**Kick-off: micro digital servo, 12 g class**

Our customer builds gearboxes and hydraulic valve blocks for 1/14 scale trucks and supplies a large kit maker, which reopens the price every year. It needs a small hobby servo to shift the gearbox and work the valves. We expect 50,000 a year. This is a low to middle priced product, so cost matters in every piece and every minute of assembly.

**Performance at 6 V**
- Stall torque 0.34 N m, to hold 3.3 kg on a 10 mm arm for up to 2 seconds at a time.
- 0.1 N m held steadily.
- 60 degrees in 0.13 s or less, unloaded.
- 180 degrees of commanded travel, with a positive stop outside it.
- Free play at the output under 1 degree.

**Fit**
- The truck's bracket closes round the body in two halves, leaving an opening of 23.5 x 12.5 mm. M2 screws hold the servo, on a pattern of 27.6 x 6.8 mm.
- Overall height up to 34 mm, and length up to 36 mm including the lead's exit.
- 14 g at most, without lead and plug.
- It takes standard 25-tooth micro servo arms, 4.9 mm across, with an M2.5 centre screw.
- Supply is 4.8 to 6 V through a three-way JR plug. The command is the usual pulse, with its centre at 1.5 ms.

**Use**
- It sits under the truck's bodywork, dry but dusty. Grease must stay in the gears.
- Users tug the lead. It should stand 20 N.
- Solder must be lead-free.

**Shop and suppliers**
We have the usual range for small electromechanical goods: turning, milling, grinding, hobbing from module 0.3 up, sheet work, stamping, die casting, plastic and rubber moulding, metal injection moulding, heat treatment, printing and board assembly. Motors, bearings, pins, screws and sensors come from catalogue suppliers.

The designer's answer:

**What the torque and the speed leave open**

3.3 kg at 10 mm is 3.3 x 9.81 x 0.01 = 0.32 N m, so the 0.34 N m stall figure governs. The largest motor that suits a 12 mm wide body is a brushed one 10 mm across and 13.6 mm long, with 2 mN m at stall and 24,000 rpm at 6 V. I count on 65% of its torque reaching the output. The torque then needs a ratio of at least 0.34 / (0.002 x 0.65) = 262. The speed allows at most 24,000 x 6 x 0.13 / 60 = 312. I take 263, near the fast end. A motor of the same speed with less than about 1.7 mN m would have no ratio that meets both.

**An upright motor, hard against the end wall**

Lying down, the motor would need a first mesh that turns the corner. Upright, all shafts are parallel and every gear is a plain spur gear. The motor's axis goes 6 mm from the middle on one side, the output 5.6 mm on the other.

Beside the can, below the gears, must fit a potentiometer and its clamping screw. That pushes the can so far out that only 0.35 mm of end wall would remain over it. I open the wall there with a slot about 2.6 mm wide instead. The price is an opening for dust, which a strip of adhesive film covers.

**Five meshes on two pins**

Four meshes would need about 4 to 1 each. At module 0.25 and 12 pinion teeth, the last wheel would have 48 teeth and a pitch circle of 12 mm, in a room 10.3 mm wide. Five meshes bring that wheel down to 37 teeth and 9.6 mm over the tips.

The four gears between motor and output are compound ones, stacked in pairs on two pins. The centre distances along the chain add up to 2.775 + 4.5 + 6.125 = 13.4 mm, but motor and output stand only 11.6 mm apart. The pins therefore sit on opposite sides of the centre line.

The module grows from 0.15 at the motor to 0.25 at the output, where the tooth force is 0.34 / 0.004625 = 74 N. On a face of 2 mm that bends the pinion's teeth to about 74 / (2 x 0.25 x 0.3) = 490 MPa. This rules out plastic and leaves brass no margin, so the compound gears are hardened 42CrMo4. Our finest hob is module 0.3, so these teeth are metal injection moulded, which also gives wheel and pinion in one piece. The bores are reamed afterwards.

**Carrying the output and the pins**

The output is one piece of 420 stainless steel: spline, wheel, stop lug and stem. It is moulded, tapped, hardened to 46 HRC and ground on its two seats. A 5 x 8 x 2 ball bearing in the lid and a bronze bush in the deck hold it, 7.7 mm apart.

The teeth push the shaft sideways with 73.5 / cos 20° = 78 N. With 32 N at the spline's tip pointing the same way, the bearing carries 32 x 13.1 / 7.7 + 78 x 5.5 / 7.7 = 110 N. That is a lot for its size, and the chosen make's static rating must cover it.

The main pin, 1.2 mm thick, puts up to 75 N on the lid. Directly on a 1 mm long plastic seat that is 62 MPa. A brass bush 2.7 mm across brings it down to 28 MPa, so both ends of this pin get one. The first pin carries less and sits straight in the plastic.

**Reading the angle at the output**

The potentiometer sits under the deck on the output's own stem, so the controller sees the real angle and not the motor's. Its rotor is 0.03 mm tight on a D-shaped stem, which leaves no lost motion there. The lug meets two posts on the deck at 96 degrees each way, 6 degrees beyond the commanded range.

**A case in three pieces**

The gears need a room open upwards, and the motor and board one open downwards. A middle case with a deck between the two rooms gives both, and a cover closes each. A single cup would need a separate bearing plate for the gears.

At 50,000 a year all three are injection moulded, in PA6-GF30 with walls of 0.85 mm and 0.55 degrees of draft. The motor slot needs a slide in two of the moulds. The seats that set the gears' centres are moulded to size by core pins tuned at tool trial, so nothing is machined. Half-laps at both seams locate the covers and help to keep the grease in.

Four screws, 1.2 x 21 mm, go in from below and form their threads in the gear cover. Welding would save them, but a servo that fails its last test could not be opened.

**No loose wires inside**

The board is 0.8 mm thick and lies under the motor. The motor's two tags and the potentiometer's three pins reach straight into it and are soldered with tin-silver-copper. Only the three cores of the lead are wires. They leave through a soft TPU strain relief, squeezed at the lower seam and held by a flange inside the wall. No wire crosses a moving joint.

**Assembly and service**

1. Press the lower bush, a pin bush and the first pin into the deck, and push in the main pin.
2. Press the pinion on the motor, and bond the motor in from below.
3. Stack and grease the gears, then fit the output.
4. Press the bearing and the other pin bush into the open gear cover, and slip it over the shaft and pins.
5. Push the potentiometer on the stem from below and drive its screw.
6. Thread the strain relief on the lead and solder the lead to the board. Set the board on its posts, solder the tags and pins, and seat the strain relief.
7. Load the controller and trim its centre, close the bottom cover, drive the screws and stick the film over the motor slot.

The case opens with a screwdriver, once the film is peeled off the seam. Changing a compound gear is a workshop job, since the output wheel overhangs the stack and its stem must first be drawn out of the potentiometer.

**Check against the brief**

- Stall torque 0.34 N m: to be tested over a batch of motors. The working gives 0.002 x 263 x 0.65 = 0.342 N m, with no real margin, and the bearing's rating must first be confirmed for its 110 N. A warm winding gives less; if that falls short, the ratio must go up, at the cost of speed.
- 0.1 N m steadily: to be tested for heat. I rate the servo at a third of stall, 0.11 N m.
- 60 degrees in 0.13 s: to be tested. At the motor's full speed it takes 0.11 s, which leaves 0.02 s for starting, stopping and friction. At 4.8 V it takes about 0.14 s.
- Travel: met by the mechanism, with stops at 96 degrees each way; the firmware that commands the 180 is still to be written. The posts take about 100 N if driven at stall, to be tested.
- Free play under 1 degree: not met on paper, and to be tested. The 0.03 mm in each mesh makes about 0.6 degrees, and the fourth gear's 0.03 mm of play on its pin adds at least 0.03 / 4.625 rad = 0.4. The third gear's play adds 0.03 / 3.3 x 12 / 37 rad = 0.2, and the output's own, (0.01 x 5.5 + 0.03 x 2.2) / 7.7 = 0.016 mm at its wheel, another 0.2. That makes about 1.4, so the third and fourth gears must run closer on their pins, and the last two meshes with less backlash. How close has to be worked out from the limits of bores, pins, teeth and centres, and it may cost finer reaming and truer teeth.
- Bracket: met, body 23 x 12 mm, 23.1 mm long over the film, in an opening of 23.5 x 12.5 mm, holes of 2.2 mm on 27.6 x 6.8.
- Height and length: met, 30.4 mm of 34 and 32.2 mm of 36, with the strain relief.
- Mass: to be weighed. I estimate between 12 and 13 g against 14 at most. The motor is 4 g, the case about 3.3 and the output about 2.1.
- Arm and plug: met, with 25 teeth on 4.9 mm, an M2.5 thread and a three-way JR plug.
- Supply range and pulse: to be tested, once the firmware is written.
- Dust and grease: to be tested. The gear room is closed by its lap but for 0.1 mm round the output shaft. There is no seal. The motor slot would let dust in to the motor, so a strip of polyester film, 6 mm wide and 0.1 mm thick, is stuck over it; the bracket leaves (23.5 - 23) / 2 = 0.25 mm for it at that end.
- 20 N on the lead: to be tested.
- Lead-free solder: met, all of it is SAC305, on the board too.
- Price: not costed. The pieces, the moulds and the minutes of assembly must be priced before release.

Some weak spots are still open. There is no clutch, so a knock on the arm goes straight into the teeth. Their flanks see an estimated 1,750 MPa at stall, which suits occasional stalls only. We must ask the customer how hard the knocks are and how many stalls a servo sees in its life, and work out the teeth for both; if they fall short, the last mesh needs wider faces or the arm a clutch. A stalled motor takes 6 x 0.9 = 5.4 W, and only a time limit in the firmware protects it. Should that hang, the case could burn a hand or catch fire, so the board must get a cut-out, separate from the controller, that switches the bridge off when a stall lasts, to be tested by stalling the motor with the firmware's limit switched off. Its trip current, delay and parts have to be worked out: it must pass the 0.9 A of a stall for 2 seconds, stay closed at the 0.3 A of a third of stall, and take next to no voltage, since the stall torque has no margin. The model below still lacks the cut-out and the closer gears, and both must be in it before I release it.

design.py (build123d, millimetres) builds the pieces and their assembly, and ends with product, the parts list, where each made piece names the folder of its shop programs. Its other words: bodies: what moves as one, the first standing still; joins: how the copies of a body hold; joints: a tree, each at 0 in the pose drawn; couples: gears, screws, belts and cables; cables: drawn only; order: each copy with the way it comes from, and how far; show: about six seconds of the product at work; yearly: how many are made in a year; spec: the ratings, loads, sizes and flows of such a product; drives: what moves each axis; tools: tool points with their payload; tolerances: datums, sizes and fits that matter, by piece. Part 1 of 2:

FILE: design.py
import math

from build123d import *


# Case. Heights count from the floor.
LENGTH, WIDTH, CORNER_R = 23, 12, 0.8
LOWER_SEAM, UPPER_SEAM = 7.7, 18.5
DRAFT = 0.55
SHUT_OFF = 4  # the lean of edges along which the mould's steel shuts on steel
WALL, FLOOR, INSIDE_R = 0.85, 0.8, 0.3
LIP, LIP_H, SIDE_LIP_L, END_LIP_L = 0.45, 0.6, 17, 6  # half-lap at both seams
MOULD_PLAY, END_PLAY = 0.1, 0.2  # a side between moulded faces, and along a stack of pieces
# The shafts' seats and the upper lap are moulded to size, by pins and inserts that are tuned to 0.02 when the tool is tried
REGISTER_PLAY, BEARING_PRESS, SEAT_PRESS, PIN_PRESS, PIN_PLAY = 0.05, 0.04, 0.02, 0.01, 0.03
# Limits, under and over, of the first pin's seats, the bushes' and the motor's seats, the bearing's seat, and the hardened gears' bores
PIN_LIMITS, SEAT_LIMITS, BEARING_LIMITS, BORE_LIMITS = [-0.03, 0.03], [-0.035, 0.035], [-0.04, 0.045], [-0.008, 0.008]
LEAD_IN, SEAT_LEAD_IN, LIP_LEAD_IN = 0.15, 0.3, 0.2
SLOT_W, SLOT_FOOT_W, SLOT_FOOT = 2.6, 2.4, 2.6
FILM_W, FILM_T, FILM_FROM, FILM_TO = 6, 0.1, 1, 18.3  # covers the slot and ends just under the tab
NOTCH, NOTCH_H, NOTCH_R = 2.55, 1, 1.2
SCREW_X, SCREW_Y = 10.2, 4.7
HEAD_D, HEAD_H = 2, 0.7
SCREW_D, SHANK_D, SCREW_L, THREAD_L, SCREW_PITCH = 1.2, 1, 21, 4, 0.4
SCREW_CLEAR, PILOT_D, PILOT_TOP, COLUMN_R = 1.25, 1, 22.5, 1.35
DECK_UNDER, DECK = 17.3, 18.1

# Gear cover
SHOULDER, TOP = 25.2, 25.8
CEILING = 24.6
BROW, CREASE_X, CREASE_Z, RIDGE_X = 22.3, -9.2, 24.5, -6.8
SHOULDER_X, SHOULDER_SLOPE = -6.3, 24
BROW_R, CREASE_R, RIM_R = 0.45, 1, 0.3
PANEL_W, PANEL_END, PANEL_R, PANEL_DRAFT = 10.7, 11.2, 3.5, 1.5
BOSS_D, BOSS_TOP_D, BOSS_STEP, BOSS_TOP, BOSS_R = 10.2, 9.2, 26.3, 26.8, 0.4
GROOVE_Y, GROOVE_W, GROOVE_DEEP, GROOVE_R, TONGUE_X, TONGUE_GROOVE = 2.8, 1, 0.4, 0.3, 0.1, 0.7
DIMPLE_X, DIMPLE_D, DIMPLE_FLOOR_D, DIMPLE_DEEP = -4, 1.7, 1, 0.35
TAB_SPAN, TAB_W, TAB_T, TAB_R, TAB_ROOT_R = 31.6, 11.4, 1.9, 0.6, 0.4
FORK_W, FORK_X, FORK_R = 2.1, 12.3, 0.4
MOUNT_X, MOUNT_Y, MOUNT_D = 13.8, 3.4, 2.2  # for M2 screws
EDGE_R = 0.2

# Axes: the output, and the motor behind the slot
OUTPUT_X, MOTOR_X = 5.6, -6
TRAVEL, STOP_ANGLE = 90, 96  # each way from centre

# Teeth this fine, and the spline, are metal injection moulded in place of hobbed, since the finest hob is module 0.3
# The five meshes from the motor on: module, pinion teeth, wheel teeth, pinion's profile shift
MESHES = [(0.15, 11, 26, 0.4), (0.15, 12, 48, 0.4), (0.15, 14, 46, 0.4), (0.2, 12, 33, 0.3), (0.25, 12, 37, 0.3)]
BACKLASH, TOPPING = 0.03, 0.15  # in each mesh; and how many modules the pinions' teeth are shortened for a broad tip
CENTRES = [m * (z1 + z2) / 2 for m, z1, z2, _ in MESHES]
MAIN_ANGLE = 12  # the pins stand on either side of the centre line, which makes room for large pinions
MOTOR_AT, OUTPUT_AT = (MOTOR_X, 0), (OUTPUT_X, 0)
MAIN_AT = (OUTPUT_X - CENTRES[4] * math.cos(math.radians(MAIN_ANGLE)), -CENTRES[4] * math.sin(math.radians(MAIN_ANGLE)))
SPAN = math.dist(MOTOR_AT, MAIN_AT)
FIRST_ANGLE = math.acos((CENTRES[0] ** 2 + SPAN ** 2 - CENTRES[1] ** 2) / (2 * CENTRES[0] * SPAN)) + math.asin(MAIN_AT[1] / SPAN)
FIRST_AT = (MOTOR_X + CENTRES[0] * math.cos(FIRST_ANGLE), CENTRES[0] * math.sin(FIRST_ANGLE))
AXES = [MOTOR_AT, FIRST_AT, MAIN_AT, FIRST_AT, MAIN_AT, OUTPUT_AT]
FIRST_PIN_D, FIRST_PIN_L, MAIN_PIN_D, MAIN_PIN_L, MAIN_PIN_Z = 1, 7, 1.2, 7.5, 17.6
PIN_END_PLAY, PIN_LEAD_IN, PIN_PUSH = 0.15, 0.1, 0.01  # both pins are carried at both ends, and are a push fit in the lid
# Two brass bushes spread the main pin's load, 75 N in the lid and 55 N in the deck at stall, on the plastic
PIN_BUSH_D, PIN_BUSH_L, PIN_POCKET_D = 2.7, 1, 1.4
PAD_D, HANGER_D, PIN_BOSS_D = 2, 2.8, 4.1  # round the first pin on the deck and under the lid, and round the bushes
WHEEL_ROOM = 0.2  # round the tips of the wheels

# Compound gears 1 to 4: underside, wheel's face width, length, its pin. Gear 3 rides on gear 1, and 4 on 2
GEAR_Z = {1: 18.2, 2: 18.8, 3: 19.4, 4: 20.3}
GEAR_FACE = {1: 0.4, 2: 0.4, 3: 0.7, 4: 1.3}
GEAR_L = {1: 1.18, 2: 1.48, 3: 2.3, 4: 3.55}
GEAR_PIN = {1: FIRST_PIN_D, 2: MAIN_PIN_D, 3: FIRST_PIN_D, 4: MAIN_PIN_D}
FIRST_MOUTH, MAIN_MOUTH = (GEAR_Z[n] + GEAR_L[n] + PIN_END_PLAY for n in (3, 4))  # where the pins enter the gear cover
PINION_Z, PINION_L, PINION_PRESS, PINION_LIMITS = 18.1, 1.1, 0.015, [0, 0.006]  # on the motor

SPLINE_D, SPLINE_TEETH, SPLINE_MODULE, SPLINE_ANGLE, SPLINE_TIP, SPLINE_CHAMFER = 4.9, 25, 0.18, 30, 30.4, 0.4
SPLINE_SHIFT = (SPLINE_D / SPLINE_MODULE - SPLINE_TEETH - 2) / 2
HORN_THREAD, HORN_PITCH, HORN_DRILL, HORN_MOUTH = 2.5, 0.45, 2.05, 2.7
HORN_DEEP, HORN_DRILL_DEEP, HORN_REACH = 4, 5.4, 10
WHEEL_Z, WHEEL_FACE, COLLAR_D, OUTPUT_FLOAT = 21.8, 2, 5.7, 0.1
HUB_D, JOURNAL_D, STEM_END, FLAT_ACROSS, FLAT_L, FLAT_RAMP = 3.2, 1.97, 13.2, 1.5, 2.6, 0.6
LUG_R, LUG_W, LUG_Z = 3.8, 1.6, 18.9  # the stop lug under the wheel
STOP_TOP, STOP_Y, STOP_W, STOP_BACK = 21, 3.6, 2.4, 0.4  # two posts on the deck that the lug meets
BEARING_BORE, BEARING_D, BEARING_W, BEARING_Z, BEARING_SLIP = 5, 8, 2, 24, 0.01  # MR85, tight in the lid and a slip fit on the shaft
BEARING_RELIEF_D, BEARING_RELIEF, OUTPUT_HOLE = 6.6, 0.15, 5.2  # clear of the inner ring and the shaft
BUSH_BORE, BUSH_D, BUSH_L, BUSH_FLANGE_D, BUSH_FLANGE = 2, 4, 2, 5, 0.4
HUB_Z, COLLAR_TOP = DECK + BUSH_FLANGE, BEARING_Z - OUTPUT_FLOAT

# Motor, potentiometer and board
MOTOR_D, MOTOR_L, CAP_L = 10, 13.6, 0.8
NOSE_D, NOSE_L, SHAFT_D, SHAFT_OUT = 3, 0.7, 0.8, 1.9
CAN_T, MAGNET_T, ARMATURE_L, COMMUTATOR_D = 0.4, 1.1, 8, 2
TAG_Y, TAG_W, TAG_T, TAG_L = 3.3, 0.7, 0.2, 2.2
REST_X, REST_W = -7.9, 7.6
PEG_R, PEG_D, PEG_L = 3.2, 1, 0.6  # clocks the motor by a hole in its face
POT_W, POT_BACK, POT_H, POT_TOP, POT_NOSE, POT_FLOOR = 8, 4, 2.6, 15.4, 0.5, 0.3
POT_ROTOR_D, POT_GRIP, POT_LEAD_IN = 2.8, 0.03, 0.15  # the rotor's D hole is that much tight on the stem
POT_TAG_X, POT_TAG_PITCH, RIB_T, POT_RIB_X = 4.3, 2.54, 0.8, 2.6
POT_SCREW_AT, POT_SCREW_L, POT_HEAD_D, POT_HEAD_T, POT_BOSS_W = (0.4, 2.4), 3, 3.2, 0.3, 2.2  # its washer head clamps the potentiometer
POT_UNDER = POT_TOP - POT_H
PARTITION_Z = POT_UNDER + 0.05
GLUE_GAP = 0.06
BOARD_Z, BOARD_T, BOARD_W, BOARD_FROM, BOARD_TO = 2.2, 0.8, 9.6, -7.3, 10.3
BOARD_NOTCH_X, BOARD_NOTCH_Y, BOARD_R = 8.2, 2.7, 0.5
LEAD_PAD_X, PAD_PITCH, WIRE_HOLE, TAG_HOLE = 6.3, 1.6, 0.6, 1.1
# The board lies between four posts of the middle case and four ledges of the bottom cover; pegs on the posts enter slots in its edges
POST_X, POST_W, POST_Y, POST_PEG_D, POST_PEG_L, BOARD_SLOT = (-1.7, 6), 2.2, 4.6, 0.8, 0.7, 1
CORNER_PAD_TOP = 2.05

# Lead: strain relief, three cores, and a JR plug with sockets at 2.54 pitch
RELIEF_Z, RELIEF_W, RELIEF_H, RELIEF_END, RELIEF_R = 6.5, 5.6, 2.8, 16.4, 0.8
NECK_W, NECK_H, NECK_END, NECK_SQUEEZE = 4.6, 2.4, 10.6, 0.3  # the case squeezes the neck on to the lead
FLANGE_W, FLANGE_H, RELIEF_FLANGE = 6, 3.8, 0.8
CORE_D = 1.1
PLUG_L, PLUG_W, PLUG_T, PLUG_PITCH = 14, 7.9, 2.7, 2.54
PLUG_AT, PLUG_HEADING = (61, 31, PLUG_W / 2), 150
# The lead's loops: a point on the red core, and the ribbon's roll about it
LOOPS = [((24, 0.5, 6.2), 30), ((35, 0.5, 3), 20), ((45, 3.5, 2.4), 20), ((51, 11, 5), 60), ((49, 19, 9), 90), ((39, 21, 10), 90),
         ((27, 16, 7.5), 130), ((20.5, 8, 2.6), 200), ((20.5, -1.5, 2.1), 250), ((26, -6, 2.2), 270), ((35, -5.5, 2.2), 270),
         ((42.5, -2.5, 5), 330), ((45, 3.5, 10.5), 340), ((45, 11, 13.3), 370), ((41, 18, 14.8), 430), ((32, 21, 14), 450),
         ((19.5, 17.5, 10.5), 490), ((13.5, 9.5, 5), 560), ((14, 0, 2.8), 620), ((18, -6, 4.2), 630), ((25, -6.5, 5.6), 630),
         ((35, -2, 6.6), 630), ((46, 4.5, 6.6), 630), ((57, 11, 3.6), 630), ((66, 21, 2.6), 630)]

SLOPE = math.tan(math.radians(DRAFT))
CORNERS = [(sx * SCREW_X, sy * SCREW_Y) for sx in (-1, 1) for sy in (-1, 1)]
POSTS = [(x, side) for x in POST_X for side in (-1, 1)]
BELOW, ABOVE = (Align.CENTER, Align.CENTER, Align.MAX), (Align.CENTER, Align.CENTER, Align.MIN)


def level(z):
    return Plane.XY.offset(z)


def tip_d(module, teeth, shift, topping=0):
    return module * (teeth + 2 + 2 * shift - 2 * topping)


def pinion_of(mesh):
    module, teeth, _, shift = MESHES[mesh]
    return module, teeth, shift, TOPPING


def wheel_of(mesh):
    module, _, teeth, shift = MESHES[mesh]
    return module, teeth, -shift


def involute(module, teeth, shift, topping=0, angle=20):
    """The face of a spur gear with one tooth on +x."""
    alpha = math.radians(angle)
    pitch_r, tip_r = module * teeth / 2, tip_d(module, teeth, shift, topping) / 2
    base_r, root_r = pitch_r * math.cos(alpha), pitch_r - (1.25 - shift) * module
    inv = lambda a: math.tan(a) - a
    thick = module * (math.pi / 2 + 2 * shift * math.tan(alpha)) - BACKLASH / 2
    half = lambda r: thick / 2 / pitch_r + inv(alpha) - inv(math.acos(min(1, base_r / r)))
    polar = lambda r, a: (r * math.cos(a), r * math.sin(a))
    foot_r, step = root_r + 0.25 * module, 2 * math.pi / teeth
    radii = [foot_r + (tip_r - foot_r) * k / 4 for k in range(5)]
    with BuildSketch(mode=Mode.PRIVATE) as face:
        with BuildLine():
            for a in (k * step for k in range(teeth)):
                Spline([polar(r, a - half(r)) for r in radii])
                ThreePointArc(polar(tip_r, a - half(tip_r)), polar(tip_r, a), polar(tip_r, a + half(tip_r)))
                Spline([polar(r, a + half(r)) for r in reversed(radii)])
                ThreePointArc(polar(foot_r, a + half(foot_r)), polar(root_r, a + step / 2), polar(foot_r, a + step - half(foot_r)))
        make_face()
    return face.sketch


def turned(*points, at=(0, 0)):
    """The solid of a half section of (radius, height) points about an upright axis."""
    with BuildPart(mode=Mode.PRIVATE) as solid:
        with BuildSketch(Plane.XZ):
            with BuildLine():
                Polyline(*points, close=True)
            make_face()
        revolve(axis=Axis.Z)
    return Pos(*at) * solid.part


def bore(d, mouth, end, at, lead_in=LEAD_IN):
    """A cored seat with a lead-in at its mouth."""
    way = math.copysign(lead_in, end - mouth)
    return turned((0, mouth), (d / 2 + lead_in, mouth), (d / 2, mouth + way), (d / 2, end), (0, end), at=at)


def drafted(sketch, height, angle=DRAFT):
    """A level sketch raised or sunk by height; its sides lean in by angle, or out if that is negative."""
    solids = []
    for face in sketch.faces():
        solid = Solid.extrude(face, (0, 0, height))
        sides = [f for f in solid.faces() if abs(f.normal_at().Z) < 0.5]
        solids.append(solid.draft(sides, Plane(face.center(), z_dir=(0, 0, height)), angle))
    return Part(solids)


def outline(z, inset=0.0):
    """The case's outline at a height, drawn in by inset."""
    with BuildSketch(level(z), mode=Mode.PRIVATE) as face:
        RectangleRounded(LENGTH - 2 * inset, WIDTH - 2 * inset, max(CORNER_R - inset, 0.3))
    return face.sketch


def skin(seam, end):
    """The solid outside of a case part, drafted away from its seam."""
    return drafted(outline(seam), end - seam)


def room(z):
    """The room inside the walls at a height, between the four screw columns."""
    with BuildSketch(level(z), mode=Mode.PRIVATE) as face:
        Rectangle(LENGTH - 2 * WALL, WIDTH - 2 * WALL)
        with Locations([(x + math.copysign(COLUMN_R, x), y + math.copysign(COLUMN_R, y)) for x, y in CORNERS]):
            RectangleRounded(4 * COLUMN_R, 4 * COLUMN_R, COLUMN_R, mode=Mode.SUBTRACT)
        fillet([v for v in face.vertices() if abs(v.X) > LENGTH / 2 - WALL - 0.01 or abs(v.Y) > WIDTH / 2 - WALL - 0.01], INSIDE_R)
    return face.sketch


def hollow(seam, end):
    """The drafted room of a case part, rounded where it meets the floor or deck."""
    with BuildPart(mode=Mode.PRIVATE) as solid:
        add(drafted(room(seam), end - seam))
        fillet(solid.edges().group_by(Axis.Z)[0 if end < seam else -1], EDGE_R)
    return solid.part


def lap(z, ends, lip=False, play=0):
    """A half-lap along the sides, and the ends if asked: the rebate, or the shorter lip that enters it with play."""
    short = 2 * LIP_H if lip else 0
    with BuildSketch(level(z), mode=Mode.PRIVATE) as face:
        Rectangle(SIDE_LIP_L - short, WIDTH - 2 * (WALL - LIP + play))
        if ends:
            Rectangle(LENGTH - 2 * (WALL - LIP + play), END_LIP_L - short)
        if lip:
            Rectangle(LENGTH - 2 * WALL, WIDTH - 2 * WALL, mode=Mode.SUBTRACT)
    return face.sketch


def lip(z, height, ends, play):
    """The lip of a half-lap, standing up or down from a seam, with a lead-in along its outer edges."""
    with BuildPart(mode=Mode.PRIVATE) as solid:
        extrude(lap(z, ends, lip=True, play=play), amount=height, dir=(0, 0, 1))
        rim = solid.edges().group_by(Axis.Z)[-1 if height > 0 else 0]
        chamfer([e for e in rim if e.length > 1 and min(LENGTH / 2 - abs(e.center().X), WIDTH / 2 - abs(e.center().Y)) < WALL - 0.01], LIP_LEAD_IN)
    return solid.part


def relief_notch(x):
    """The section of the strain relief's notch. Its sides lean for the mould's shut-off, and the relief's shoulder covers them"""
    foot, height = RELIEF_Z - NECK_H / 2, NECK_H + 2
    half_top = NECK_W / 2 + height * math.tan(math.radians(SHUT_OFF))
    with BuildSketch(Plane.YZ.offset(x), mode=Mode.PRIVATE) as face:
        Polygon((-NECK_W / 2, foot), (NECK_W / 2, foot), (half_top, foot + height), (-half_top, foot + height), align=None)
        fillet(face.vertices().group_by(Axis.Y)[0], RELIEF_R / 2)
    return face.sketch


def make_bottom_cover():
    with BuildPart() as cover:
        add(skin(LOWER_SEAM, 0))
        fillet(cover.edges().group_by(Axis.Z)[0], EDGE_R)
        add(hollow(LOWER_SEAM, FLOOR), mode=Mode.SUBTRACT)
        extrude(lap(LOWER_SEAM, ends=False), amount=-LIP_H - END_PLAY, mode=Mode.SUBTRACT)
        # Floor thickened over the notches for the screw heads
        with BuildSketch(level(FLOOR)):
            with Locations([(math.copysign(LENGTH / 2, x), math.copysign(WIDTH / 2, y)) for x, y in CORNERS]):
                RectangleRounded(2 * (NOTCH + 0.6), 2 * (NOTCH + 0.6), NOTCH_R + 0.6)
            add(outline(0, LIP), mode=Mode.INTERSECT)
        extrude(amount=CORNER_PAD_TOP - FLOOR)
        with BuildSketch(mode=Mode.PRIVATE) as notches:
            with Locations([(math.copysign(LENGTH / 2, x), math.copysign(WIDTH / 2, y)) for x, y in CORNERS]):
                RectangleRounded(2 * NOTCH, 2 * NOTCH, NOTCH_R)
        add(drafted(notches.sketch, NOTCH_H, 2), mode=Mode.SUBTRACT)
        with Locations([(x, y, LOWER_SEAM) for x, y in CORNERS]):
            Hole(SCREW_CLEAR / 2)
        # Pocket for the motor, which breaks through the end wall as the foot of the slot
        with BuildSketch(level(SLOT_FOOT), mode=Mode.PRIVATE) as pocket:
            with Locations(MOTOR_AT):
                Circle(MOTOR_D / 2 + GLUE_GAP)
            with Locations((-LENGTH / 2, 0)):
                Rectangle(2, SLOT_FOOT_W)
        add(drafted(pocket.sketch, LOWER_SEAM - SLOT_FOOT, -DRAFT), mode=Mode.SUBTRACT)
        # Ledges that hold the board against its posts
        with BuildSketch(level(FLOOR), mode=Mode.PRIVATE) as ledges:
            with Locations([(x, side * (WIDTH - WALL + POT_W) / 4) for x, side in POSTS]):
                Rectangle(POST_W, (WIDTH - WALL - POT_W) / 2)
        add(drafted(ledges.sketch, BOARD_Z - FLOOR))
        # Backstop under the motor's brush cap
        with BuildSketch(level(FLOOR), mode=Mode.PRIVATE) as rest:
            with Locations((REST_X, 0)):
                SlotOverall(REST_W, RIB_T, rotation=90)
        add(drafted(rest.sketch, DECK_UNDER - MOTOR_L - END_PLAY - FLOOR))
        # Notch for the strain relief
        extrude(relief_notch(LENGTH / 2), amount=2 * WALL, dir=(-1, 0, 0), mode=Mode.SUBTRACT)
    return cover.part


def side_ribs(places, width, inner, outer, end):
    """Drafted ribs that hang from the deck along both side walls, down to end."""
    with BuildSketch(level(DECK_UNDER), mode=Mode.PRIVATE) as ribs:
        with Locations([(x, side * (inner + outer) / 2) for x in places for side in (-1, 1)]):
            Rectangle(width, outer - inner)
    return drafted(ribs.sketch, end - DECK_UNDER)


def make_middle_case():
    half_in = WIDTH / 2 - WALL
    partition_x = MOTOR_X + MOTOR_D / 2 + GLUE_GAP
    with BuildPart() as case:
        add(skin(LOWER_SEAM, UPPER_SEAM))
        add(hollow(LOWER_SEAM, DECK_UNDER), mode=Mode.SUBTRACT)
        extrude(room(UPPER_SEAM), amount=DECK - UPPER_SEAM, mode=Mode.SUBTRACT)
        # Lips that locate both covers; the lower one runs along the sides only
        add(lip(UPPER_SEAM, LIP_H, ends=True, play=REGISTER_PLAY))
        add(lip(LOWER_SEAM, -LIP_H, ends=False, play=MOULD_PLAY))
        # Partition and round pocket for the motor, which breaks through the end wall as the slot
        with BuildSketch(level(DECK_UNDER), mode=Mode.PRIVATE) as partition:
            with Locations((partition_x + WALL / 2, 0)):
                Rectangle(WALL + 0.1, WIDTH - WALL)
            with Locations(POT_SCREW_AT):
                RectangleRounded(POT_BOSS_W, POT_BOSS_W, INSIDE_R)
        add(drafted(partition.sketch, PARTITION_Z - DECK_UNDER))
        add(bore(PILOT_D, PARTITION_Z, POT_UNDER + POT_SCREW_L + 0.6, POT_SCREW_AT), mode=Mode.SUBTRACT)
        with BuildSketch(level(DECK_UNDER), mode=Mode.PRIVATE) as pocket:
            with Locations(MOTOR_AT):
                Circle(MOTOR_D / 2 + GLUE_GAP)
            with Locations((-LENGTH / 2, 0)):
                Rectangle(2, SLOT_W)
        add(drafted(pocket.sketch, LOWER_SEAM - LIP_H - DECK_UNDER, -DRAFT), mode=Mode.SUBTRACT)
        with Locations((MOTOR_X - PEG_R, 0, DECK_UNDER)):
            Cone(PEG_D / 2 - LEAD_IN, PEG_D / 2 - PIN_PLAY, PEG_L, align=BELOW)
        # Boss and two webs that the potentiometer lies against, and two ribs that key it
        with BuildSketch(level(DECK_UNDER), mode=Mode.PRIVATE) as seat:
            with Locations(OUTPUT_AT):
                Circle(BUSH_D / 2 + WALL + 0.1)
            with Locations([(partition_x + WALL / 2, side * POT_SCREW_AT[1]) for side in (-1, 1)]):
                Rectangle(OUTPUT_X - partition_x - WALL / 2, RIB_T, align=(Align.MIN, Align.CENTER))
            with Locations(POT_SCREW_AT):
                Circle(SCREW_D / 2 + LEAD_IN, mode=Mode.SUBTRACT)
        add(drafted(seat.sketch, POT_TOP - DECK_UNDER))
        rib_y, in_wall = POT_W / 2 + MOULD_PLAY / 2, half_in + 0.2
        add(side_ribs([POT_RIB_X], RIB_T + 0.1, rib_y, in_wall, POT_UNDER))
        chamfer([e for e in case.edges().filter_by(Axis.X) if abs(e.center().Z - POT_UNDER) < 0.01 and abs(e.center().Y) < rib_y + 0.1], SEAT_LEAD_IN)
        # Posts down the side walls and on into the bottom cover, which set the board's height, place and heading while it is soldered
        add(side_ribs(POST_X, POST_W, rib_y, in_wall, LOWER_SEAM - LIP_H))
        add(side_ribs(POST_X, POST_W, rib_y, half_in, BOARD_Z + BOARD_T))
        with Locations([(x, side * POST_Y, BOARD_Z + BOARD_T) for x, side in POSTS]):
            Cone(POST_PEG_D / 2 - LEAD_IN, POST_PEG_D / 2, POST_PEG_L, align=BELOW)
        # Pads under gears 1 and 2, and the two stops
        for gear, across in ((1, PAD_D), (2, PIN_BOSS_D)):
            with Locations((*AXES[gear], DECK)):
                Cylinder(across / 2, GEAR_Z[gear] - DECK, align=ABOVE)
        with BuildSketch(level(DECK), mode=Mode.PRIVATE) as stops:
            with Locations([((OUTPUT_X + STOP_BACK) / 2, side * STOP_Y) for side in (-1, 1)]):
                Rectangle(OUTPUT_X - STOP_BACK, STOP_W)
            for side in (-1, 1):
                with Locations(Location(OUTPUT_AT, MAIN_ANGLE + side * STOP_ANGLE) * Pos(0, -side * LUG_W / 2)):
                    Rectangle(WIDTH / 2, 2 * LUG_W, align=(Align.MIN, Align.CENTER), mode=Mode.SUBTRACT)
            for at, across in ((MAIN_AT, tip_d(*wheel_of(1))), (OUTPUT_AT, BUSH_FLANGE_D)):
                with Locations(at):
                    Circle(across / 2 + WHEEL_ROOM, mode=Mode.SUBTRACT)
            fillet(stops.vertices(), EDGE_R)
        add(drafted(stops.sketch, STOP_TOP - DECK))
        # Seats for the motor's nose, the bushes and the first pin
        add(bore(NOSE_D + PIN_PLAY, DECK_UNDER, DECK, MOTOR_AT), mode=Mode.SUBTRACT)
        add(bore(BUSH_D - SEAT_PRESS, DECK, POT_TOP, OUTPUT_AT, SEAT_LEAD_IN), mode=Mode.SUBTRACT)
        add(bore(BUSH_D - SEAT_PRESS, POT_TOP, POT_TOP + POT_NOSE, OUTPUT_AT), mode=Mode.SUBTRACT)
        add(bore(FIRST_PIN_D - PIN_PRESS, GEAR_Z[1], DECK_UNDER, FIRST_AT, PIN_LEAD_IN), mode=Mode.SUBTRACT)
        add(bore(PIN_BUSH_D - SEAT_PRESS, GEAR_Z[2], GEAR_Z[2] - PIN_BUSH_L, MAIN_AT, PIN_LEAD_IN), mode=Mode.SUBTRACT)
        add(bore(PIN_POCKET_D, GEAR_Z[2], MAIN_PIN_Z, MAIN_AT), mode=Mode.SUBTRACT)
        with Locations([(x, y, UPPER_SEAM) for x, y in CORNERS]):
            Hole(SCREW_CLEAR / 2)
    return case.part


def side_profile(*corners):
    """A body right across the case, standing on the upper seam, from the (x, z, radius) corners of its top."""
    with BuildPart(mode=Mode.PRIVATE) as solid:
        with BuildSketch(Plane.XZ) as profile:
            with BuildLine():
                Polyline((corners[-1][0], UPPER_SEAM), *[(x, z) for x, z, _ in reversed(corners)], (corners[0][0], UPPER_SEAM), close=True)
            make_face()
            for x, z, radius in corners:
                if radius:
                    fillet(profile.vertices().sort_by_distance((x, z))[0], radius)
        extrude(amount=WIDTH, both=True)
    return solid.part


def top_rim(solid):
    """The edges between the upright sides of a solid and its top."""
    top = [f for f in solid.faces() if abs(f.normal_at().Y) < 1e-6 and f.normal_at().Z > 0 and f.bounding_box().min.Z > UPPER_SEAM + 1]
    edges = [e for f in top for e in f.edges()]
    return [e for e in edges if sum(e.is_same(other) for other in edges) == 1]


def make_gear_cover():
    end, tab_top, far = LENGTH / 2 - TAB_T * SLOPE, UPPER_SEAM + TAB_T, TAB_SPAN / 2 + 1
    brow_x = -LENGTH / 2 + (BROW - UPPER_SEAM) * SLOPE
    steep, gentle = (CREASE_Z - BROW) / (CREASE_X - brow_x), math.tan(math.radians(SHOULDER_SLOPE))
    fade_x = (SHOULDER - BROW + steep * brow_x - gentle * SHOULDER_X) / (steep - gentle)
    fade_z = BROW + steep * (fade_x - brow_x)
    with BuildPart(mode=Mode.PRIVATE) as panel:
        with BuildSketch(level(BROW), mode=Mode.PRIVATE) as plan:
            with Locations((PANEL_END, 0)):
                Rectangle(PANEL_END - fade_x + BROW_R, PANEL_W, align=(Align.MAX, Align.CENTER))
            fillet(plan.vertices().group_by(Axis.X)[-1], PANEL_R)
        add(drafted(plan.sketch, TOP - BROW, PANEL_DRAFT))
        add(side_profile((brow_x, BROW, 0), (CREASE_X, CREASE_Z, CREASE_R), (RIDGE_X, TOP, CREASE_R), (far, TOP, 0)), mode=Mode.INTERSECT)
        fillet([e for e in top_rim(panel.part) if e.center().X > fade_x + 0.1], EDGE_R)
    with BuildPart(mode=Mode.PRIVATE) as tabs:
        with BuildSketch(level(UPPER_SEAM), mode=Mode.PRIVATE) as plan:
            Rectangle(TAB_SPAN, TAB_W)
            with Locations((-TAB_SPAN / 2, 0), (TAB_SPAN / 2, 0)):
                RectangleRounded(TAB_SPAN - 2 * FORK_X, FORK_W, FORK_R, mode=Mode.SUBTRACT)
            fillet([v for v in plan.vertices() if abs(v.X) > TAB_SPAN / 2 - 0.01], TAB_R)
        add(drafted(plan.sketch, TOP - UPPER_SEAM))
        root, crown = end - 0.05, tab_top + 2 * TAB_ROOT_R
        add(side_profile((-far, tab_top, 0), (-root, tab_top, TAB_ROOT_R), (CORNER_R / 2 - root, crown, TAB_ROOT_R),
                         (root - CORNER_R / 2, crown, TAB_ROOT_R), (root, tab_top, TAB_ROOT_R), (far, tab_top, 0)), mode=Mode.INTERSECT)
        fillet(top_rim(tabs.part), RIM_R)
        fillet(tabs.edges().group_by(Axis.Z)[0], EDGE_R)
    with BuildPart() as cover:
        # Body with its sloping end; the forked tabs are a little narrower
        add(skin(UPPER_SEAM, TOP))
        add(side_profile((brow_x - 1, BROW - steep, 0), (fade_x, fade_z, BROW_R), (SHOULDER_X, SHOULDER, CREASE_R), (far, SHOULDER, 0)), mode=Mode.INTERSECT)
        fillet(top_rim(cover.part), RIM_R)
        add(tabs.part)
        # Raised panel, which fades into the slope
        add(panel.part)
        # Stepped boss round the output
        for across, top in ((BOSS_D, BOSS_STEP), (BOSS_TOP_D, BOSS_TOP)):
            with Locations((*OUTPUT_AT, top)):
                Cylinder(across / 2, top - CEILING, align=BELOW)
            fillet(cover.edges().group_by(Axis.Z)[-1], BOSS_R)
        for x in (-MOUNT_X, MOUNT_X):
            for y in (-MOUNT_Y, MOUNT_Y):
                add(bore(MOUNT_D, tab_top, UPPER_SEAM, (x, y), 0.1), mode=Mode.SUBTRACT)
        # Two grooves, joined by a half ring round the tongue, and the dimple
        tongue_r = GROOVE_Y - GROOVE_W / 2
        with BuildSketch(level(TOP)) as grooves:
            with Locations((TONGUE_X, 0)):
                Circle(tongue_r + TONGUE_GROOVE)
                Circle(tongue_r, mode=Mode.SUBTRACT)
                Rectangle(WIDTH, WIDTH, align=(Align.MIN, Align.CENTER), mode=Mode.SUBTRACT)
            with Locations([(TONGUE_X + GROOVE_R, side * GROOVE_Y) for side in (-1, 1)]):
                RectangleRounded(TONGUE_X - CREASE_X, GROOVE_W, GROOVE_R, align=(Align.MAX, Align.CENTER))
            fillet([v for v in grooves.vertices() if RIDGE_X < v.X < TONGUE_X - 1 and abs(v.Y) > 1], GROOVE_R / 2)
        extrude(amount=-GROOVE_DEEP, mode=Mode.SUBTRACT)
        with Locations((DIMPLE_X, 0, TOP)):
            Cone(DIMPLE_FLOOR_D / 2, DIMPLE_D / 2, DIMPLE_DEEP, align=BELOW, mode=Mode.SUBTRACT)
        fillet([e for e in cover.edges() if abs(e.bounding_box().min.Z - TOP) < 1e-3 and RIDGE_X + 1 < e.center().X and e.bounding_box().max.X < TONGUE_X + 1], EDGE_R / 2)
        # Gear room with its rebate, and a scallop for the third wheel
        ceiling = side_profile((-end, BROW - 1.2, 0), (CREASE_X + 0.4, CREASE_Z - WALL, 0), (RIDGE_X + 0.4, CEILING, 0), (end, CEILING, 0))
        add(drafted(room(UPPER_SEAM), CEILING - UPPER_SEAM) & ceiling, mode=Mode.SUBTRACT)
        extrude(lap(UPPER_SEAM, ends=True), amount=LIP_H + END_PLAY, mode=Mode.SUBTRACT)
        with Locations((*FIRST_AT, UPPER_SEAM)):
            Cylinder(tip_d(*wheel_of(2)) / 2 + WHEEL_ROOM, GEAR_Z[4] + WHEEL_ROOM - UPPER_SEAM, align=ABOVE, mode=Mode.SUBTRACT)
        # Seats for the first pin, the main pin's bush, the bearing and the screws
        with BuildSketch(level(CEILING), mode=Mode.PRIVATE) as hanger:
            with Locations(FIRST_AT):
                Circle(HANGER_D / 2)
        add(drafted(hanger.sketch, FIRST_MOUTH - CEILING))
        for at, across, mouth in ((MAIN_AT, PIN_BOSS_D, MAIN_MOUTH), (OUTPUT_AT, BEARING_D + 2 * WALL, BEARING_Z)):
            with Locations((*at, CEILING)):
                Cylinder(across / 2, CEILING - mouth, align=BELOW)
        add(bore(FIRST_PIN_D + PIN_PUSH, FIRST_MOUTH, DECK_UNDER + FIRST_PIN_L + PIN_END_PLAY, FIRST_AT, LIP_LEAD_IN), mode=Mode.SUBTRACT)
        add(bore(PIN_BUSH_D - SEAT_PRESS, MAIN_MOUTH, MAIN_MOUTH + PIN_BUSH_L, MAIN_AT, PIN_LEAD_IN), mode=Mode.SUBTRACT)
        add(bore(PIN_POCKET_D, MAIN_MOUTH, MAIN_PIN_Z + MAIN_PIN_L + PIN_END_PLAY, MAIN_AT), mode=Mode.SUBTRACT)
        add(bore(BEARING_D - BEARING_PRESS, BEARING_Z, BEARING_Z + BEARING_W, OUTPUT_AT, SEAT_LEAD_IN), mode=Mode.SUBTRACT)
        with Locations((*OUTPUT_AT, BEARING_Z + BEARING_W)):
            Cylinder(BEARING_RELIEF_D / 2, BEARING_RELIEF, align=ABOVE, mode=Mode.SUBTRACT)
            Cylinder(OUTPUT_HOLE / 2, 1, align=ABOVE, mode=Mode.SUBTRACT)
        for corner in CORNERS:
            add(turned((0, UPPER_SEAM), (PILOT_D / 2 + LEAD_IN, UPPER_SEAM), (PILOT_D / 2, UPPER_SEAM + LEAD_IN), (PILOT_D / 2, PILOT_TOP - PILOT_D / 4),
                       (PILOT_D / 4, PILOT_TOP), (0, PILOT_TOP), at=corner), mode=Mode.SUBTRACT)
    return cover.part


def make_slot_film():
    """The adhesive film over the motor's slot. It follows both drafts of the end wall, with a crease at the seam."""
    wall = [(abs(z - LOWER_SEAM) * SLOPE - LENGTH / 2, z) for z in (FILM_FROM, LOWER_SEAM, FILM_TO)]
    with BuildPart() as film:
        with BuildSketch(Plane.XZ):
            with BuildLine():
                Polyline(*wall, *[(x - FILM_T, z) for x, z in reversed(wall)], close=True)
            make_face()
        extrude(amount=FILM_W / 2, both=True)
    return film.part


def make_strain_relief():
    outside = LENGTH / 2
    with BuildPart() as relief:
        with BuildSketch(Plane.YZ.offset(outside)):
            RectangleRounded(RELIEF_W, RELIEF_H, RELIEF_R)
        extrude(amount=RELIEF_END - outside)
        fillet(relief.edges().group_by(Axis.X)[-1], 0.5)
        with BuildSketch(Plane.YZ.offset(outside)):
            RectangleRounded(NECK_W, NECK_H + NECK_SQUEEZE, RELIEF_R / 2)
        extrude(amount=NECK_END - outside)
        with BuildSketch(Plane.YZ.offset(NECK_END)):
            RectangleRounded(FLANGE_W, FLANGE_H, RELIEF_R)
        extrude(amount=-RELIEF_FLANGE)
        with BuildSketch(Plane.YZ):
            SlotOverall(3 * CORE_D, CORE_D)
        extrude(amount=RELIEF_END, mode=Mode.SUBTRACT)
    return relief.part


def make_gear(gear):
    """A compound gear: the wheel of one mesh under the pinion of the next, reamed to run on its pin."""
    with BuildPart() as compound:
        extrude(involute(*wheel_of(gear - 1)), amount=GEAR_FACE[gear])
        extrude(involute(*pinion_of(gear)), amount=GEAR_L[gear])
        add(bore(GEAR_PIN[gear] + PIN_PLAY, 0, GEAR_L[gear], (0, 0), PIN_LEAD_IN), mode=Mode.SUBTRACT)
    return compound.part


def make_first_gear():
    return make_gear(1)


def make_second_gear():
    return make_gear(2)


def make_third_gear():
    return make_gear(3)


def make_fourth_gear():
    return make_gear(4)


def make_motor_pinion():
    with BuildPart() as pinion:
        extrude(involute(*pinion_of(0)), amount=PINION_L)
        add(bore(SHAFT_D - PINION_PRESS, 0, PINION_L, (0, 0), 0.05), mode=Mode.SUBTRACT)
    return pinion.part


def make_output_gear():
    """Spline, bearing seat, wheel, stop lug, journal and the flat for the potentiometer in one piece; heights as in the case."""
    wheel_top, tip_r, seat_r = WHEEL_Z + WHEEL_FACE, SPLINE_D / 2, (BEARING_BORE - BEARING_SLIP) / 2
    flat_x = JOURNAL_D / 2 - FLAT_ACROSS
    with BuildPart() as gear:
        with BuildSketch(level(BOSS_TOP)):
            add(involute(SPLINE_MODULE, SPLINE_TEETH, SPLINE_SHIFT, angle=SPLINE_ANGLE))
        extrude(amount=SPLINE_TIP - BOSS_TOP)
        add(turned((tip_r - SPLINE_CHAMFER, SPLINE_TIP), (tip_r + 0.1, SPLINE_TIP - SPLINE_CHAMFER - 0.1), (tip_r + 0.1, SPLINE_TIP)), mode=Mode.SUBTRACT)
        with BuildSketch(level(WHEEL_Z)):
            add(involute(*wheel_of(4)))
        extrude(amount=WHEEL_FACE)
        add(turned((0, STEM_END), (JOURNAL_D / 2 - 0.2, STEM_END), (JOURNAL_D / 2, STEM_END + 0.2), (JOURNAL_D / 2, HUB_Z), (HUB_D / 2, HUB_Z), (HUB_D / 2, wheel_top),
                   (COLLAR_D / 2, wheel_top), (COLLAR_D / 2, COLLAR_TOP), (seat_r, COLLAR_TOP), (seat_r, BOSS_TOP - LEAD_IN), (seat_r - LEAD_IN, BOSS_TOP), (0, BOSS_TOP)))
        # The flat, with a ramp that turns the potentiometer's rotor into line
        with BuildSketch(Plane.XZ):
            with BuildLine():
                Polyline((flat_x + FLAT_RAMP / 2, STEM_END), (flat_x, STEM_END + FLAT_RAMP), (flat_x, STEM_END + FLAT_L), (-HUB_D, STEM_END + FLAT_L), (-HUB_D, STEM_END), close=True)
            make_face()
        extrude(amount=HUB_D, both=True, mode=Mode.SUBTRACT)
        # At centre the lug points away from the main pin
        with BuildSketch(level(WHEEL_Z)):
            Rectangle(LUG_R, LUG_W, rotation=MAIN_ANGLE, align=(Align.MIN, Align.CENTER))
            Circle(LUG_R, mode=Mode.INTERSECT)
        extrude(amount=LUG_Z - WHEEL_Z)
        add(turned((0, SPLINE_TIP), (HORN_MOUTH / 2, SPLINE_TIP), (HORN_THREAD / 2, SPLINE_TIP - (HORN_MOUTH - HORN_THREAD) / 2), (HORN_THREAD / 2, SPLINE_TIP - HORN_DEEP),
                   (HORN_DRILL / 2, SPLINE_TIP - HORN_DEEP), (HORN_DRILL / 2, SPLINE_TIP - HORN_DRILL_DEEP), (0, SPLINE_TIP - HORN_DRILL_DEEP - 0.3 * HORN_DRILL)), mode=Mode.SUBTRACT)
    return gear.part


def make_pin(d, length):
    with BuildPart() as pin:
        Cylinder(d / 2, length, align=ABOVE)
        chamfer(pin.edges().filter_by(GeomType.CIRCLE), 0.1)
    return pin.part


def make_ring(inner, outer):
    """A ring of the ball bearing, without races, balls and cage"""
    with BuildPart() as ring:
        with BuildSketch():
            Circle(outer / 2)
            Circle(inner / 2, mode=Mode.SUBTRACT)
        extrude(amount=BEARING_W)
        chamfer(ring.edges().filter_by(GeomType.CIRCLE), 0.08)
    return ring.part


def make_bush():
    with BuildPart() as bush:
        Cylinder(BUSH_D / 2, BUSH_L, align=BELOW)
        chamfer(bush.edges().group_by(Axis.Z)[0], LEAD_IN)
        Cylinder(BUSH_FLANGE_D / 2, BUSH_FLANGE, align=ABOVE)
        add(bore(BUSH_BORE, BUSH_FLANGE, -BUSH_L, (0, 0)), mode=Mode.SUBTRACT)
    return bush.part


def make_pin_bush():
    with BuildPart() as bush:
        Cylinder(PIN_BUSH_D / 2, PIN_BUSH_L, align=ABOVE)
        chamfer(bush.edges().group_by(Axis.Z)[0], PIN_LEAD_IN / 2)
        add(bore(MAIN_PIN_D + PIN_PUSH, PIN_BUSH_L, 0, (0, 0)), mode=Mode.SUBTRACT)
    return bush.part


def make_pot_screw():
    with BuildPart() as screw:
        Cylinder(POT_HEAD_D / 2, POT_HEAD_T, align=ABOVE)
        Cylinder(HEAD_D / 2, POT_HEAD_T + HEAD_H, align=ABOVE)
        fillet(screw.edges().group_by(Axis.Z)[-1], 0.4)
        with BuildSketch(level(POT_HEAD_T + HEAD_H)):
            Rectangle(1.2, 0.3)
            Rectangle(0.3, 1.2)
        extrude(amount=-0.5, mode=Mode.SUBTRACT)
        Cylinder(SCREW_D / 2, POT_SCREW_L, align=BELOW)
        chamfer(screw.edges().group_by(Axis.Z)[0], 0.25)
    return screw.part


def make_case_screw():
    with BuildPart() as screw:
        Cylinder(HEAD_D / 2, HEAD_H, align=ABOVE)
        fillet(screw.edges().group_by(Axis.Z)[-1], 0.4)
        with BuildSketch(level(HEAD_H)):
            Rectangle(1.2, 0.3)
            Rectangle(0.3, 1.2)
        extrude(amount=-0.5, mode=Mode.SUBTRACT)
        Cylinder(SHANK_D / 2, SCREW_L, align=BELOW)
        with Locations((0, 0, -SCREW_L)):
            Cylinder(SCREW_D / 2, THREAD_L, align=ABOVE)
        chamfer(screw.edges().group_by(Axis.Z)[0], 0.25)
    return screw.part


def make_motor_can():
    """The drawn can with its nose bearing and ring magnet; the front face lies on z = 0."""
    inner_r, can_l = MOTOR_D / 2 - CAN_T, MOTOR_L - CAP_L
    with BuildPart() as can:
        Cylinder(MOTOR_D / 2, can_l, align=BELOW)
        fillet(can.edges().group_by(Axis.Z)[-1], 0.3)
        Cylinder(NOSE_D / 2, NOSE_L, align=ABOVE)
        add(turned((0, -CAN_T), (inner_r, -CAN_T), (inner_r, -1.5), (inner_r - MAGNET_T, -1.5), (inner_r - MAGNET_T, -2.5 - ARMATURE_L),
                   (inner_r, -2.5 - ARMATURE_L), (inner_r, -can_l), (0, -can_l)), mode=Mode.SUBTRACT)
        with Locations((0, 0, NOSE_L)):
            Hole((SHAFT_D + PIN_PLAY) / 2)
        with PolarLocations(PEG_R, 2):
            Hole(PEG_D / 2, CAN_T)
    return can.part


def make_motor_cap():
    """The brush holder with the two solder tags. Its bearing is open, so that an anvil backs the shaft while the pinion is pressed on."""
    with BuildPart() as cap:
        with Locations((0, 0, CAP_L - MOTOR_L)):
            Cylinder(MOTOR_D / 2 - 0.2, CAP_L, align=BELOW)
            Cylinder(MOTOR_D / 2 - CAN_T, 1.5, align=ABOVE)
            Cylinder(MOTOR_D / 2 - CAN_T - WALL, 1.5, align=ABOVE, mode=Mode.SUBTRACT)
            Hole((SHAFT_D + PIN_PLAY) / 2)
        with Locations([(0, side * TAG_Y, -MOTOR_L) for side in (-1, 1)]):
            Box(TAG_W, TAG_T, TAG_L, align=BELOW)
    return cap.part


def make_motor_rotor():
    """Shaft, three-pole armature and commutator."""
    with BuildPart() as rotor:
        with Locations((0, 0, SHAFT_OUT)):
            Cylinder(SHAFT_D / 2, SHAFT_OUT + MOTOR_L, align=BELOW)
        chamfer(rotor.edges().group_by(Axis.Z)[-1], 0.1)
        with BuildSketch(level(-2)):
            Circle(MOTOR_D / 2 - CAN_T - MAGNET_T - 0.2)
            with PolarLocations(MOTOR_D / 4, 3):
                Rectangle(3, 1.2, mode=Mode.SUBTRACT)
        extrude(amount=-ARMATURE_L)
        with Locations((0, 0, -2 - ARMATURE_L)):
            Cylinder(COMMUTATOR_D / 2, 2.5, align=BELOW)
    return rotor.part


def make_pot_body():
    """Its three pins reach through the board, and end level with the motor's tags."""
    with BuildPart() as body:
        with BuildSketch():
            Circle(POT_W / 2)
            Rectangle(POT_BACK, POT_W, align=(Align.MAX, Align.CENTER))
        extrude(amount=-POT_H)
        Cylinder(BUSH_D / 2 - SEAT_PRESS, POT_NOSE, align=ABOVE)
        with Locations((0, 0, POT_NOSE)):
            Hole(POT_ROTOR_D / 2 + PIN_PLAY, POT_NOSE + POT_H - POT_FLOOR)
            Hole(BUSH_BORE / 2 + MOULD_PLAY)
        with Locations([(POT_TAG_X - OUTPUT_X, k * POT_TAG_PITCH, -POT_H) for k in (-1, 0, 1)]):
            Box(TAG_T, TAG_W, POT_UNDER - (DECK_UNDER - MOTOR_L - TAG_L), align=BELOW)
    return body.part


def make_pot_rotor():
    length = POT_H - POT_FLOOR - 0.05
    with BuildPart() as rotor:
        with BuildSketch():
            Circle(POT_ROTOR_D / 2)
        extrude(amount=-length)
        with BuildSketch():
            Circle((JOURNAL_D - POT_GRIP) / 2)
            with Locations((JOURNAL_D / 2 - FLAT_ACROSS + POT_GRIP / 2, 0)):
                Rectangle(1, JOURNAL_D, align=(Align.MAX, Align.CENTER), mode=Mode.SUBTRACT)
        extrude(amount=-length, mode=Mode.SUBTRACT)
        chamfer(rotor.faces().sort_by(Axis.Z)[-1].inner_wires()[0].edges(), POT_LEAD_IN)
    return rotor.part


def board_outline():
    with BuildSketch(mode=Mode.PRIVATE) as face:
        with Locations(((BOARD_FROM + BOARD_NOTCH_X) / 2, 0)):
            Rectangle(BOARD_NOTCH_X - BOARD_FROM, BOARD_W)
        with Locations((BOARD_TO / 2, 0)):
            Rectangle(BOARD_TO, 2 * BOARD_NOTCH_Y)
        fillet(face.vertices(), BOARD_R)
        with Locations([(x, side * (POST_Y + BOARD_SLOT / 2)) for x, side in POSTS]):
            SlotOverall(2 * BOARD_SLOT, BOARD_SLOT, rotation=90, mode=Mode.SUBTRACT)
    return face.sketch


def make_board():
    with BuildPart() as board:
        extrude(board_outline(), amount=BOARD_T)
        with Locations([(MOTOR_X, side * TAG_Y, BOARD_T) for side in (-1, 1)] + [(POT_TAG_X, k * POT_TAG_PITCH, BOARD_T) for k in (-1, 0, 1)]):
            Hole(TAG_HOLE / 2)
        with Locations([(LEAD_PAD_X, k * PAD_PITCH, BOARD_T) for k in (-1, 0, 1)]):
            Hole(WIRE_HOLE / 2)
    return board.part


def make_plug():
    """The cores enter at x = 0; the receiver's pins enter at the far end. The three crimped sockets are left out"""
    ways = [(k * PLUG_PITCH, 0) for k in (-1, 0, 1)]
    with BuildPart() as plug:
        with BuildSketch(Plane.YZ) as section:
            Rectangle(PLUG_W, PLUG_T)
            chamfer(section.vertices().group_by(Axis.Y)[0], 0.6)
        extrude(amount=PLUG_L)
        with BuildSketch(Plane.YZ):
            with Locations(ways):
                Rectangle(1.7, 1.7)
        extrude(amount=2, mode=Mode.SUBTRACT)
        with BuildSketch(Plane.YZ.offset(PLUG_L)):
            with Locations(ways):
                Rectangle(0.9, 0.9)
        extrude(amount=-6, mode=Mode.SUBTRACT)
        with Locations([(PLUG_L / 2, y, PLUG_T / 2) for y, _ in ways]):
            Box(4, 1.5, 0.8, mode=Mode.SUBTRACT)
    return plug.part


def phases():
    """The turn of each shaft, from the motor to the output, at which all teeth mesh."""
    turns = [0.0]
    for mesh in reversed(range(5)):
        _, z1, z2, _ = MESHES[mesh]
        (x1, y1), (x2, y2) = AXES[mesh], AXES[mesh + 1]
        line = math.degrees(math.atan2(y2 - y1, x2 - x1))
        turns.insert(0, (line + (line + 180 - turns[0]) * z2 / z1 + 180 / z1) % (360 / z1))
    return turns


PLUG_PLACE = Pos(PLUG_AT) * Rot(0, 0, PLUG_HEADING) * Rot(-90, 0, 0)

def lead_core(k):
    """The way of one core (-1 brown, 0 red, 1 orange) from the board through the strain relief and the loops to the plug."""
    board_top, half = BOARD_Z + BOARD_T, math.sqrt(0.5)
    bend = RELIEF_Z - board_top
    way = [((LEAD_PAD_X, k * PAD_PITCH, board_top), (0, 0, 1)), ((LEAD_PAD_X + (1 - half) * bend, k * (PAD_PITCH + CORE_D) / 2, board_top + half * bend), (half, -k * 0.13, half)),
           ((LEAD_PAD_X + bend, k * CORE_D, RELIEF_Z), (1, 0, 0)), ((RELIEF_END, k * CORE_D, RELIEF_Z), (1, 0, 0))]
    spine = [Vector(RELIEF_END, 0, RELIEF_Z), *(Vector(p) for p, _ in LOOPS), (PLUG_PLACE * Pos(-3, 0, 0)).position]
    for before, here, after, (_, roll) in zip(spine, spine[1:], spine[2:], LOOPS):
        along = ((here - before).normalized() + (after - here).normalized()).normalized()
        across = Vector(0, 0, 1).cross(along).normalized().rotate(Axis((0, 0, 0), along), roll)
        way.append((here + across * k * CORE_D, along))
    way.append(((PLUG_PLACE * Pos(2, k * PLUG_PITCH, 0)).position, Vector(1, 0, 0).rotate(Axis.Z, PLUG_HEADING)))
    return [["case", list(point), list(along)] for point, along in way]


if __name__ == "__main__":
    turns = phases()
    gear_place = {n: Location((*AXES[n], GEAR_Z[n]), turns[n]) for n in GEAR_Z}
    screw, pin_bush = make_case_screw(), make_pin_bush()
    assembly = Compound(children=[
        Location() * make_middle_case(),  # Middle case-1
        Location() * make_gear_cover(),  # Gear cover-1
        Location() * make_bottom_cover(),  # Bottom cover-1
        *[Location((x, y, NOTCH_H), (180, 0, 0)) * screw for x, y in CORNERS],  # Case screw
        Location() * make_slot_film(),  # Slot film-1
        Location((0, 0, RELIEF_Z)) * make_strain_relief(),  # Strain relief-1
        Location((*MOTOR_AT, DECK_UNDER)) * make_motor_can(),  # Motor can-1
        Location((*MOTOR_AT, DECK_UNDER)) * make_motor_cap(),  # Motor brush cap-1
        Location((*MOTOR_AT, DECK_UNDER)) * make_motor_rotor(),  # Motor rotor-1
        Location((*MOTOR_AT, PINION_Z), turns[0]) * make_motor_pinion(),  # Motor pinion-1
        Location((*FIRST_AT, DECK_UNDER)) * make_pin(FIRST_PIN_D, FIRST_PIN_L),  # First gear pin-1
        Location((*MAIN_AT, MAIN_PIN_Z)) * make_pin(MAIN_PIN_D, MAIN_PIN_L),  # Main gear pin-1
        Location((*MAIN_AT, GEAR_Z[2] - PIN_BUSH_L)) * pin_bush,  # Pin bush-1
        Location((*MAIN_AT, MAIN_MOUTH + PIN_BUSH_L), (180, 0, 0)) * pin_bush,  # Pin bush-2
        gear_place[1] * make_first_gear(),  # First gear-1
        gear_place[2] * make_second_gear(),  # Second gear-1
        gear_place[3] * make_third_gear(),  # Third gear-1
        gear_place[4] * make_fourth_gear(),  # Fourth gear-1
        Location((*OUTPUT_AT, 0)) * make_output_gear(),  # Output gear-1
        Location((*OUTPUT_AT, BEARING_Z)) * make_ring(BEARING_BORE, BEARING_BORE + 1),  # Bearing inner ring-1
        Location((*OUTPUT_AT, BEARING_Z)) * make_ring(BEARING_BORE + 1.1, BEARING_D),  # Bearing outer ring-1
        Location((*OUTPUT_AT, DECK)) * make_bush(),  # Lower bush-1
        Location((*OUTPUT_AT, POT_TOP)) * make_pot_body(),  # Potentiometer body-1
        Location((*OUTPUT_AT, POT_TOP)) * make_pot_rotor(),  # Potentiometer rotor-1
        Location((*POT_SCREW_AT, POT_UNDER), (180, 0, 0)) * make_pot_screw(),  # Potentiometer screw-1
        Location((0, 0, BOARD_Z)) * make_board(),  # Control board-1
        PLUG_PLACE * make_plug(),  # Plug-1
    ])

MOTOR = "brushed DC motor 10 x 13.6, shaft 0.8 h6, 6 V, 24000 rpm, stall 0.9 A and 2 mN m"
POT = "hollow-shaft carbon potentiometer 8 mm, 5k linear, 280 deg, push fit on a D shaft 2 x 1.5, long solder pins at 2.54"
BEARING = "ball bearing MR85, 5 x 8 x 2"
# Five greased meshes on plain pins pass on 70% of the motor's stall torque, the bush, the bridge and the lead 93% of that.
MOTOR_RPM, MOTOR_STALL, EFFICIENCY = 24000, 0.002, 0.65
RATIO = math.prod(z2 / z1 for _, z1, z2, _ in MESHES)
STALL, SPEED = round(MOTOR_STALL * RATIO * EFFICIENCY, 2), round(MOTOR_RPM * 6 / RATIO)
UP, DOWN = [0, 0, 1], [0, 0, -1]
SHAFTS = ["motor", "gear 1", "gear 2", "gear 3", "gear 4", "output"]
TRAIN = ["Motor pinion-1", "First gear-1", "Second gear-1", "Third gear-1", "Fourth gear-1", "Output gear-1"]
CASE_PLASTIC = {"material": "PA6-GF30", "finish": "black plastic"}
GEAR_STEEL = {"material": "alloy steel 42CrMo4", "finish": "steel"}

product = {
    "name": "12 g micro digital servo with metal gears",
    "yearly": 50000,
    "pieces": {
        "Middle case": {"folder": "middle_case", **CASE_PLASTIC},
        "Gear cover": {"folder": "gear_cover", **CASE_PLASTIC},
        "Bottom cover": {"folder": "bottom_cover", **CASE_PLASTIC},
        "Strain relief": {"folder": "strain_relief", "material": "TPU", "finish": "black rubber"},
        "Motor pinion": {"folder": "motor_pinion", **GEAR_STEEL},
        "First gear": {"folder": "first_gear", **GEAR_STEEL},
        "Second gear": {"folder": "second_gear", **GEAR_STEEL},
        "Third gear": {"folder": "third_gear", **GEAR_STEEL},
        "Fourth gear": {"folder": "fourth_gear", **GEAR_STEEL},
        "Output gear": {"folder": "output_gear", "material": "stainless steel 420", "finish": "stainless steel"},
        "Control board": {"folder": "control_board", "material": "FR4", "finish": "green"},
        "Case screw": {"bought": "thread-forming pan head screw 1.2 x 21, thread 4 long on a shank of 1, cross recess", "material": "steel", "finish": "nickel", "grams": 0.15,
                       "threads": [{"male": True, "d": SCREW_D, "pitch": -SCREW_PITCH, "from": [0, 0, THREAD_L - SCREW_L], "to": [0, 0, -SCREW_L]}]},
        "Potentiometer screw": {"bought": "thread-forming washer head screw 1.2 x 3, head 3.2, cross recess", "material": "steel", "finish": "nickel", "grams": 0.05,
                                "threads": [{"male": True, "d": SCREW_D, "pitch": -SCREW_PITCH, "from": [0, 0, 0], "to": [0, 0, -POT_SCREW_L]}]},
        "Slot film": {"bought": "die-cut polyester film 6 x 17.3 x 0.1, adhesive on one side", "material": "PET", "finish": "black plastic", "grams": 0.01},
        "Motor can": {"bought": MOTOR, "material": "steel", "finish": "nickel", "grams": 2.5},
        "Motor brush cap": {"bought": MOTOR, "material": "PA6", "finish": "black plastic", "grams": 0.2},
        "Motor rotor": {"bought": MOTOR, "material": "steel", "finish": "copper", "grams": 1.3},
        "First gear pin": {"bought": "hardened dowel pin 1 x 7", "material": "bearing steel 100Cr6", "finish": "steel", "grams": 0.04},
        "Main gear pin": {"bought": "hardened dowel pin 1.2 x 7.5", "material": "bearing steel 100Cr6", "finish": "steel", "grams": 0.07},
        "Pin bush": {"bought": "brass pivot bush 1.2 x 2.7 x 1", "material": "brass C360", "finish": "brass", "grams": 0.04},
        "Bearing inner ring": {"bought": BEARING, "material": "bearing steel 100Cr6", "finish": "steel", "grams": 0.1},
        "Bearing outer ring": {"bought": BEARING, "material": "bearing steel 100Cr6", "finish": "steel", "grams": 0.15},
        "Lower bush": {"bought": "flanged sintered bronze bush 2 x 4 x 2.4, flange 5", "material": "sintered bronze", "finish": "bronze", "grams": 0.16},
        "Potentiometer body": {"bought": POT, "material": "PBT-GF30", "finish": "dark green plastic", "grams": 0.28},
        "Potentiometer rotor": {"bought": POT, "material": "acetal (POM)", "finish": "white plastic", "grams": 0.02},
        "Plug": {"bought": "JR servo plug, 3 sockets at 2.54, 6 V 3 A", "material": "PA6", "finish": "black plastic", "grams": 0.4},
    },
    "bodies": {
        "case": ["Middle case-1"],
        "motor": ["Motor rotor-1", "Motor pinion-1"],
        **{SHAFTS[n]: [TRAIN[n]] for n in GEAR_Z},
        "output": ["Output gear-1", "Bearing inner ring-1", "Potentiometer rotor-1"],
    },
    "joins": [
        ["Motor pinion-1", "Motor rotor-1", "press"],
        ["Potentiometer rotor-1", "Output gear-1", "press"],
        # These presses into plastic only centre: a shoulder on one side and the next piece on the other keep each in place.
        # The main pin is a push fit in its bushes, shut in between the deck and the lid.
        ["Bearing outer ring-1", "Gear cover-1", "press"],
        ["Pin bush-2", "Gear cover-1", "press"],
        ["Pin bush-1", "Middle case-1", "press"],
        ["Lower bush-1", "Middle case-1", "press"],
        ["First gear pin-1", "Middle case-1", "press"],
        ["Motor can-1", "Middle case-1", "glue"],
        # The film's own adhesive, which peels off when the case is opened.
        ["Slot film-1", "Middle case-1", "glue"],
        ["Slot film-1", "Bottom cover-1", "glue"],
        # All solder, on the board too, is tin-silver-copper SAC305.
        ["Control board-1", "Motor brush cap-1", "solder"],
        ["Control board-1", "Potentiometer body-1", "solder"],
    ],
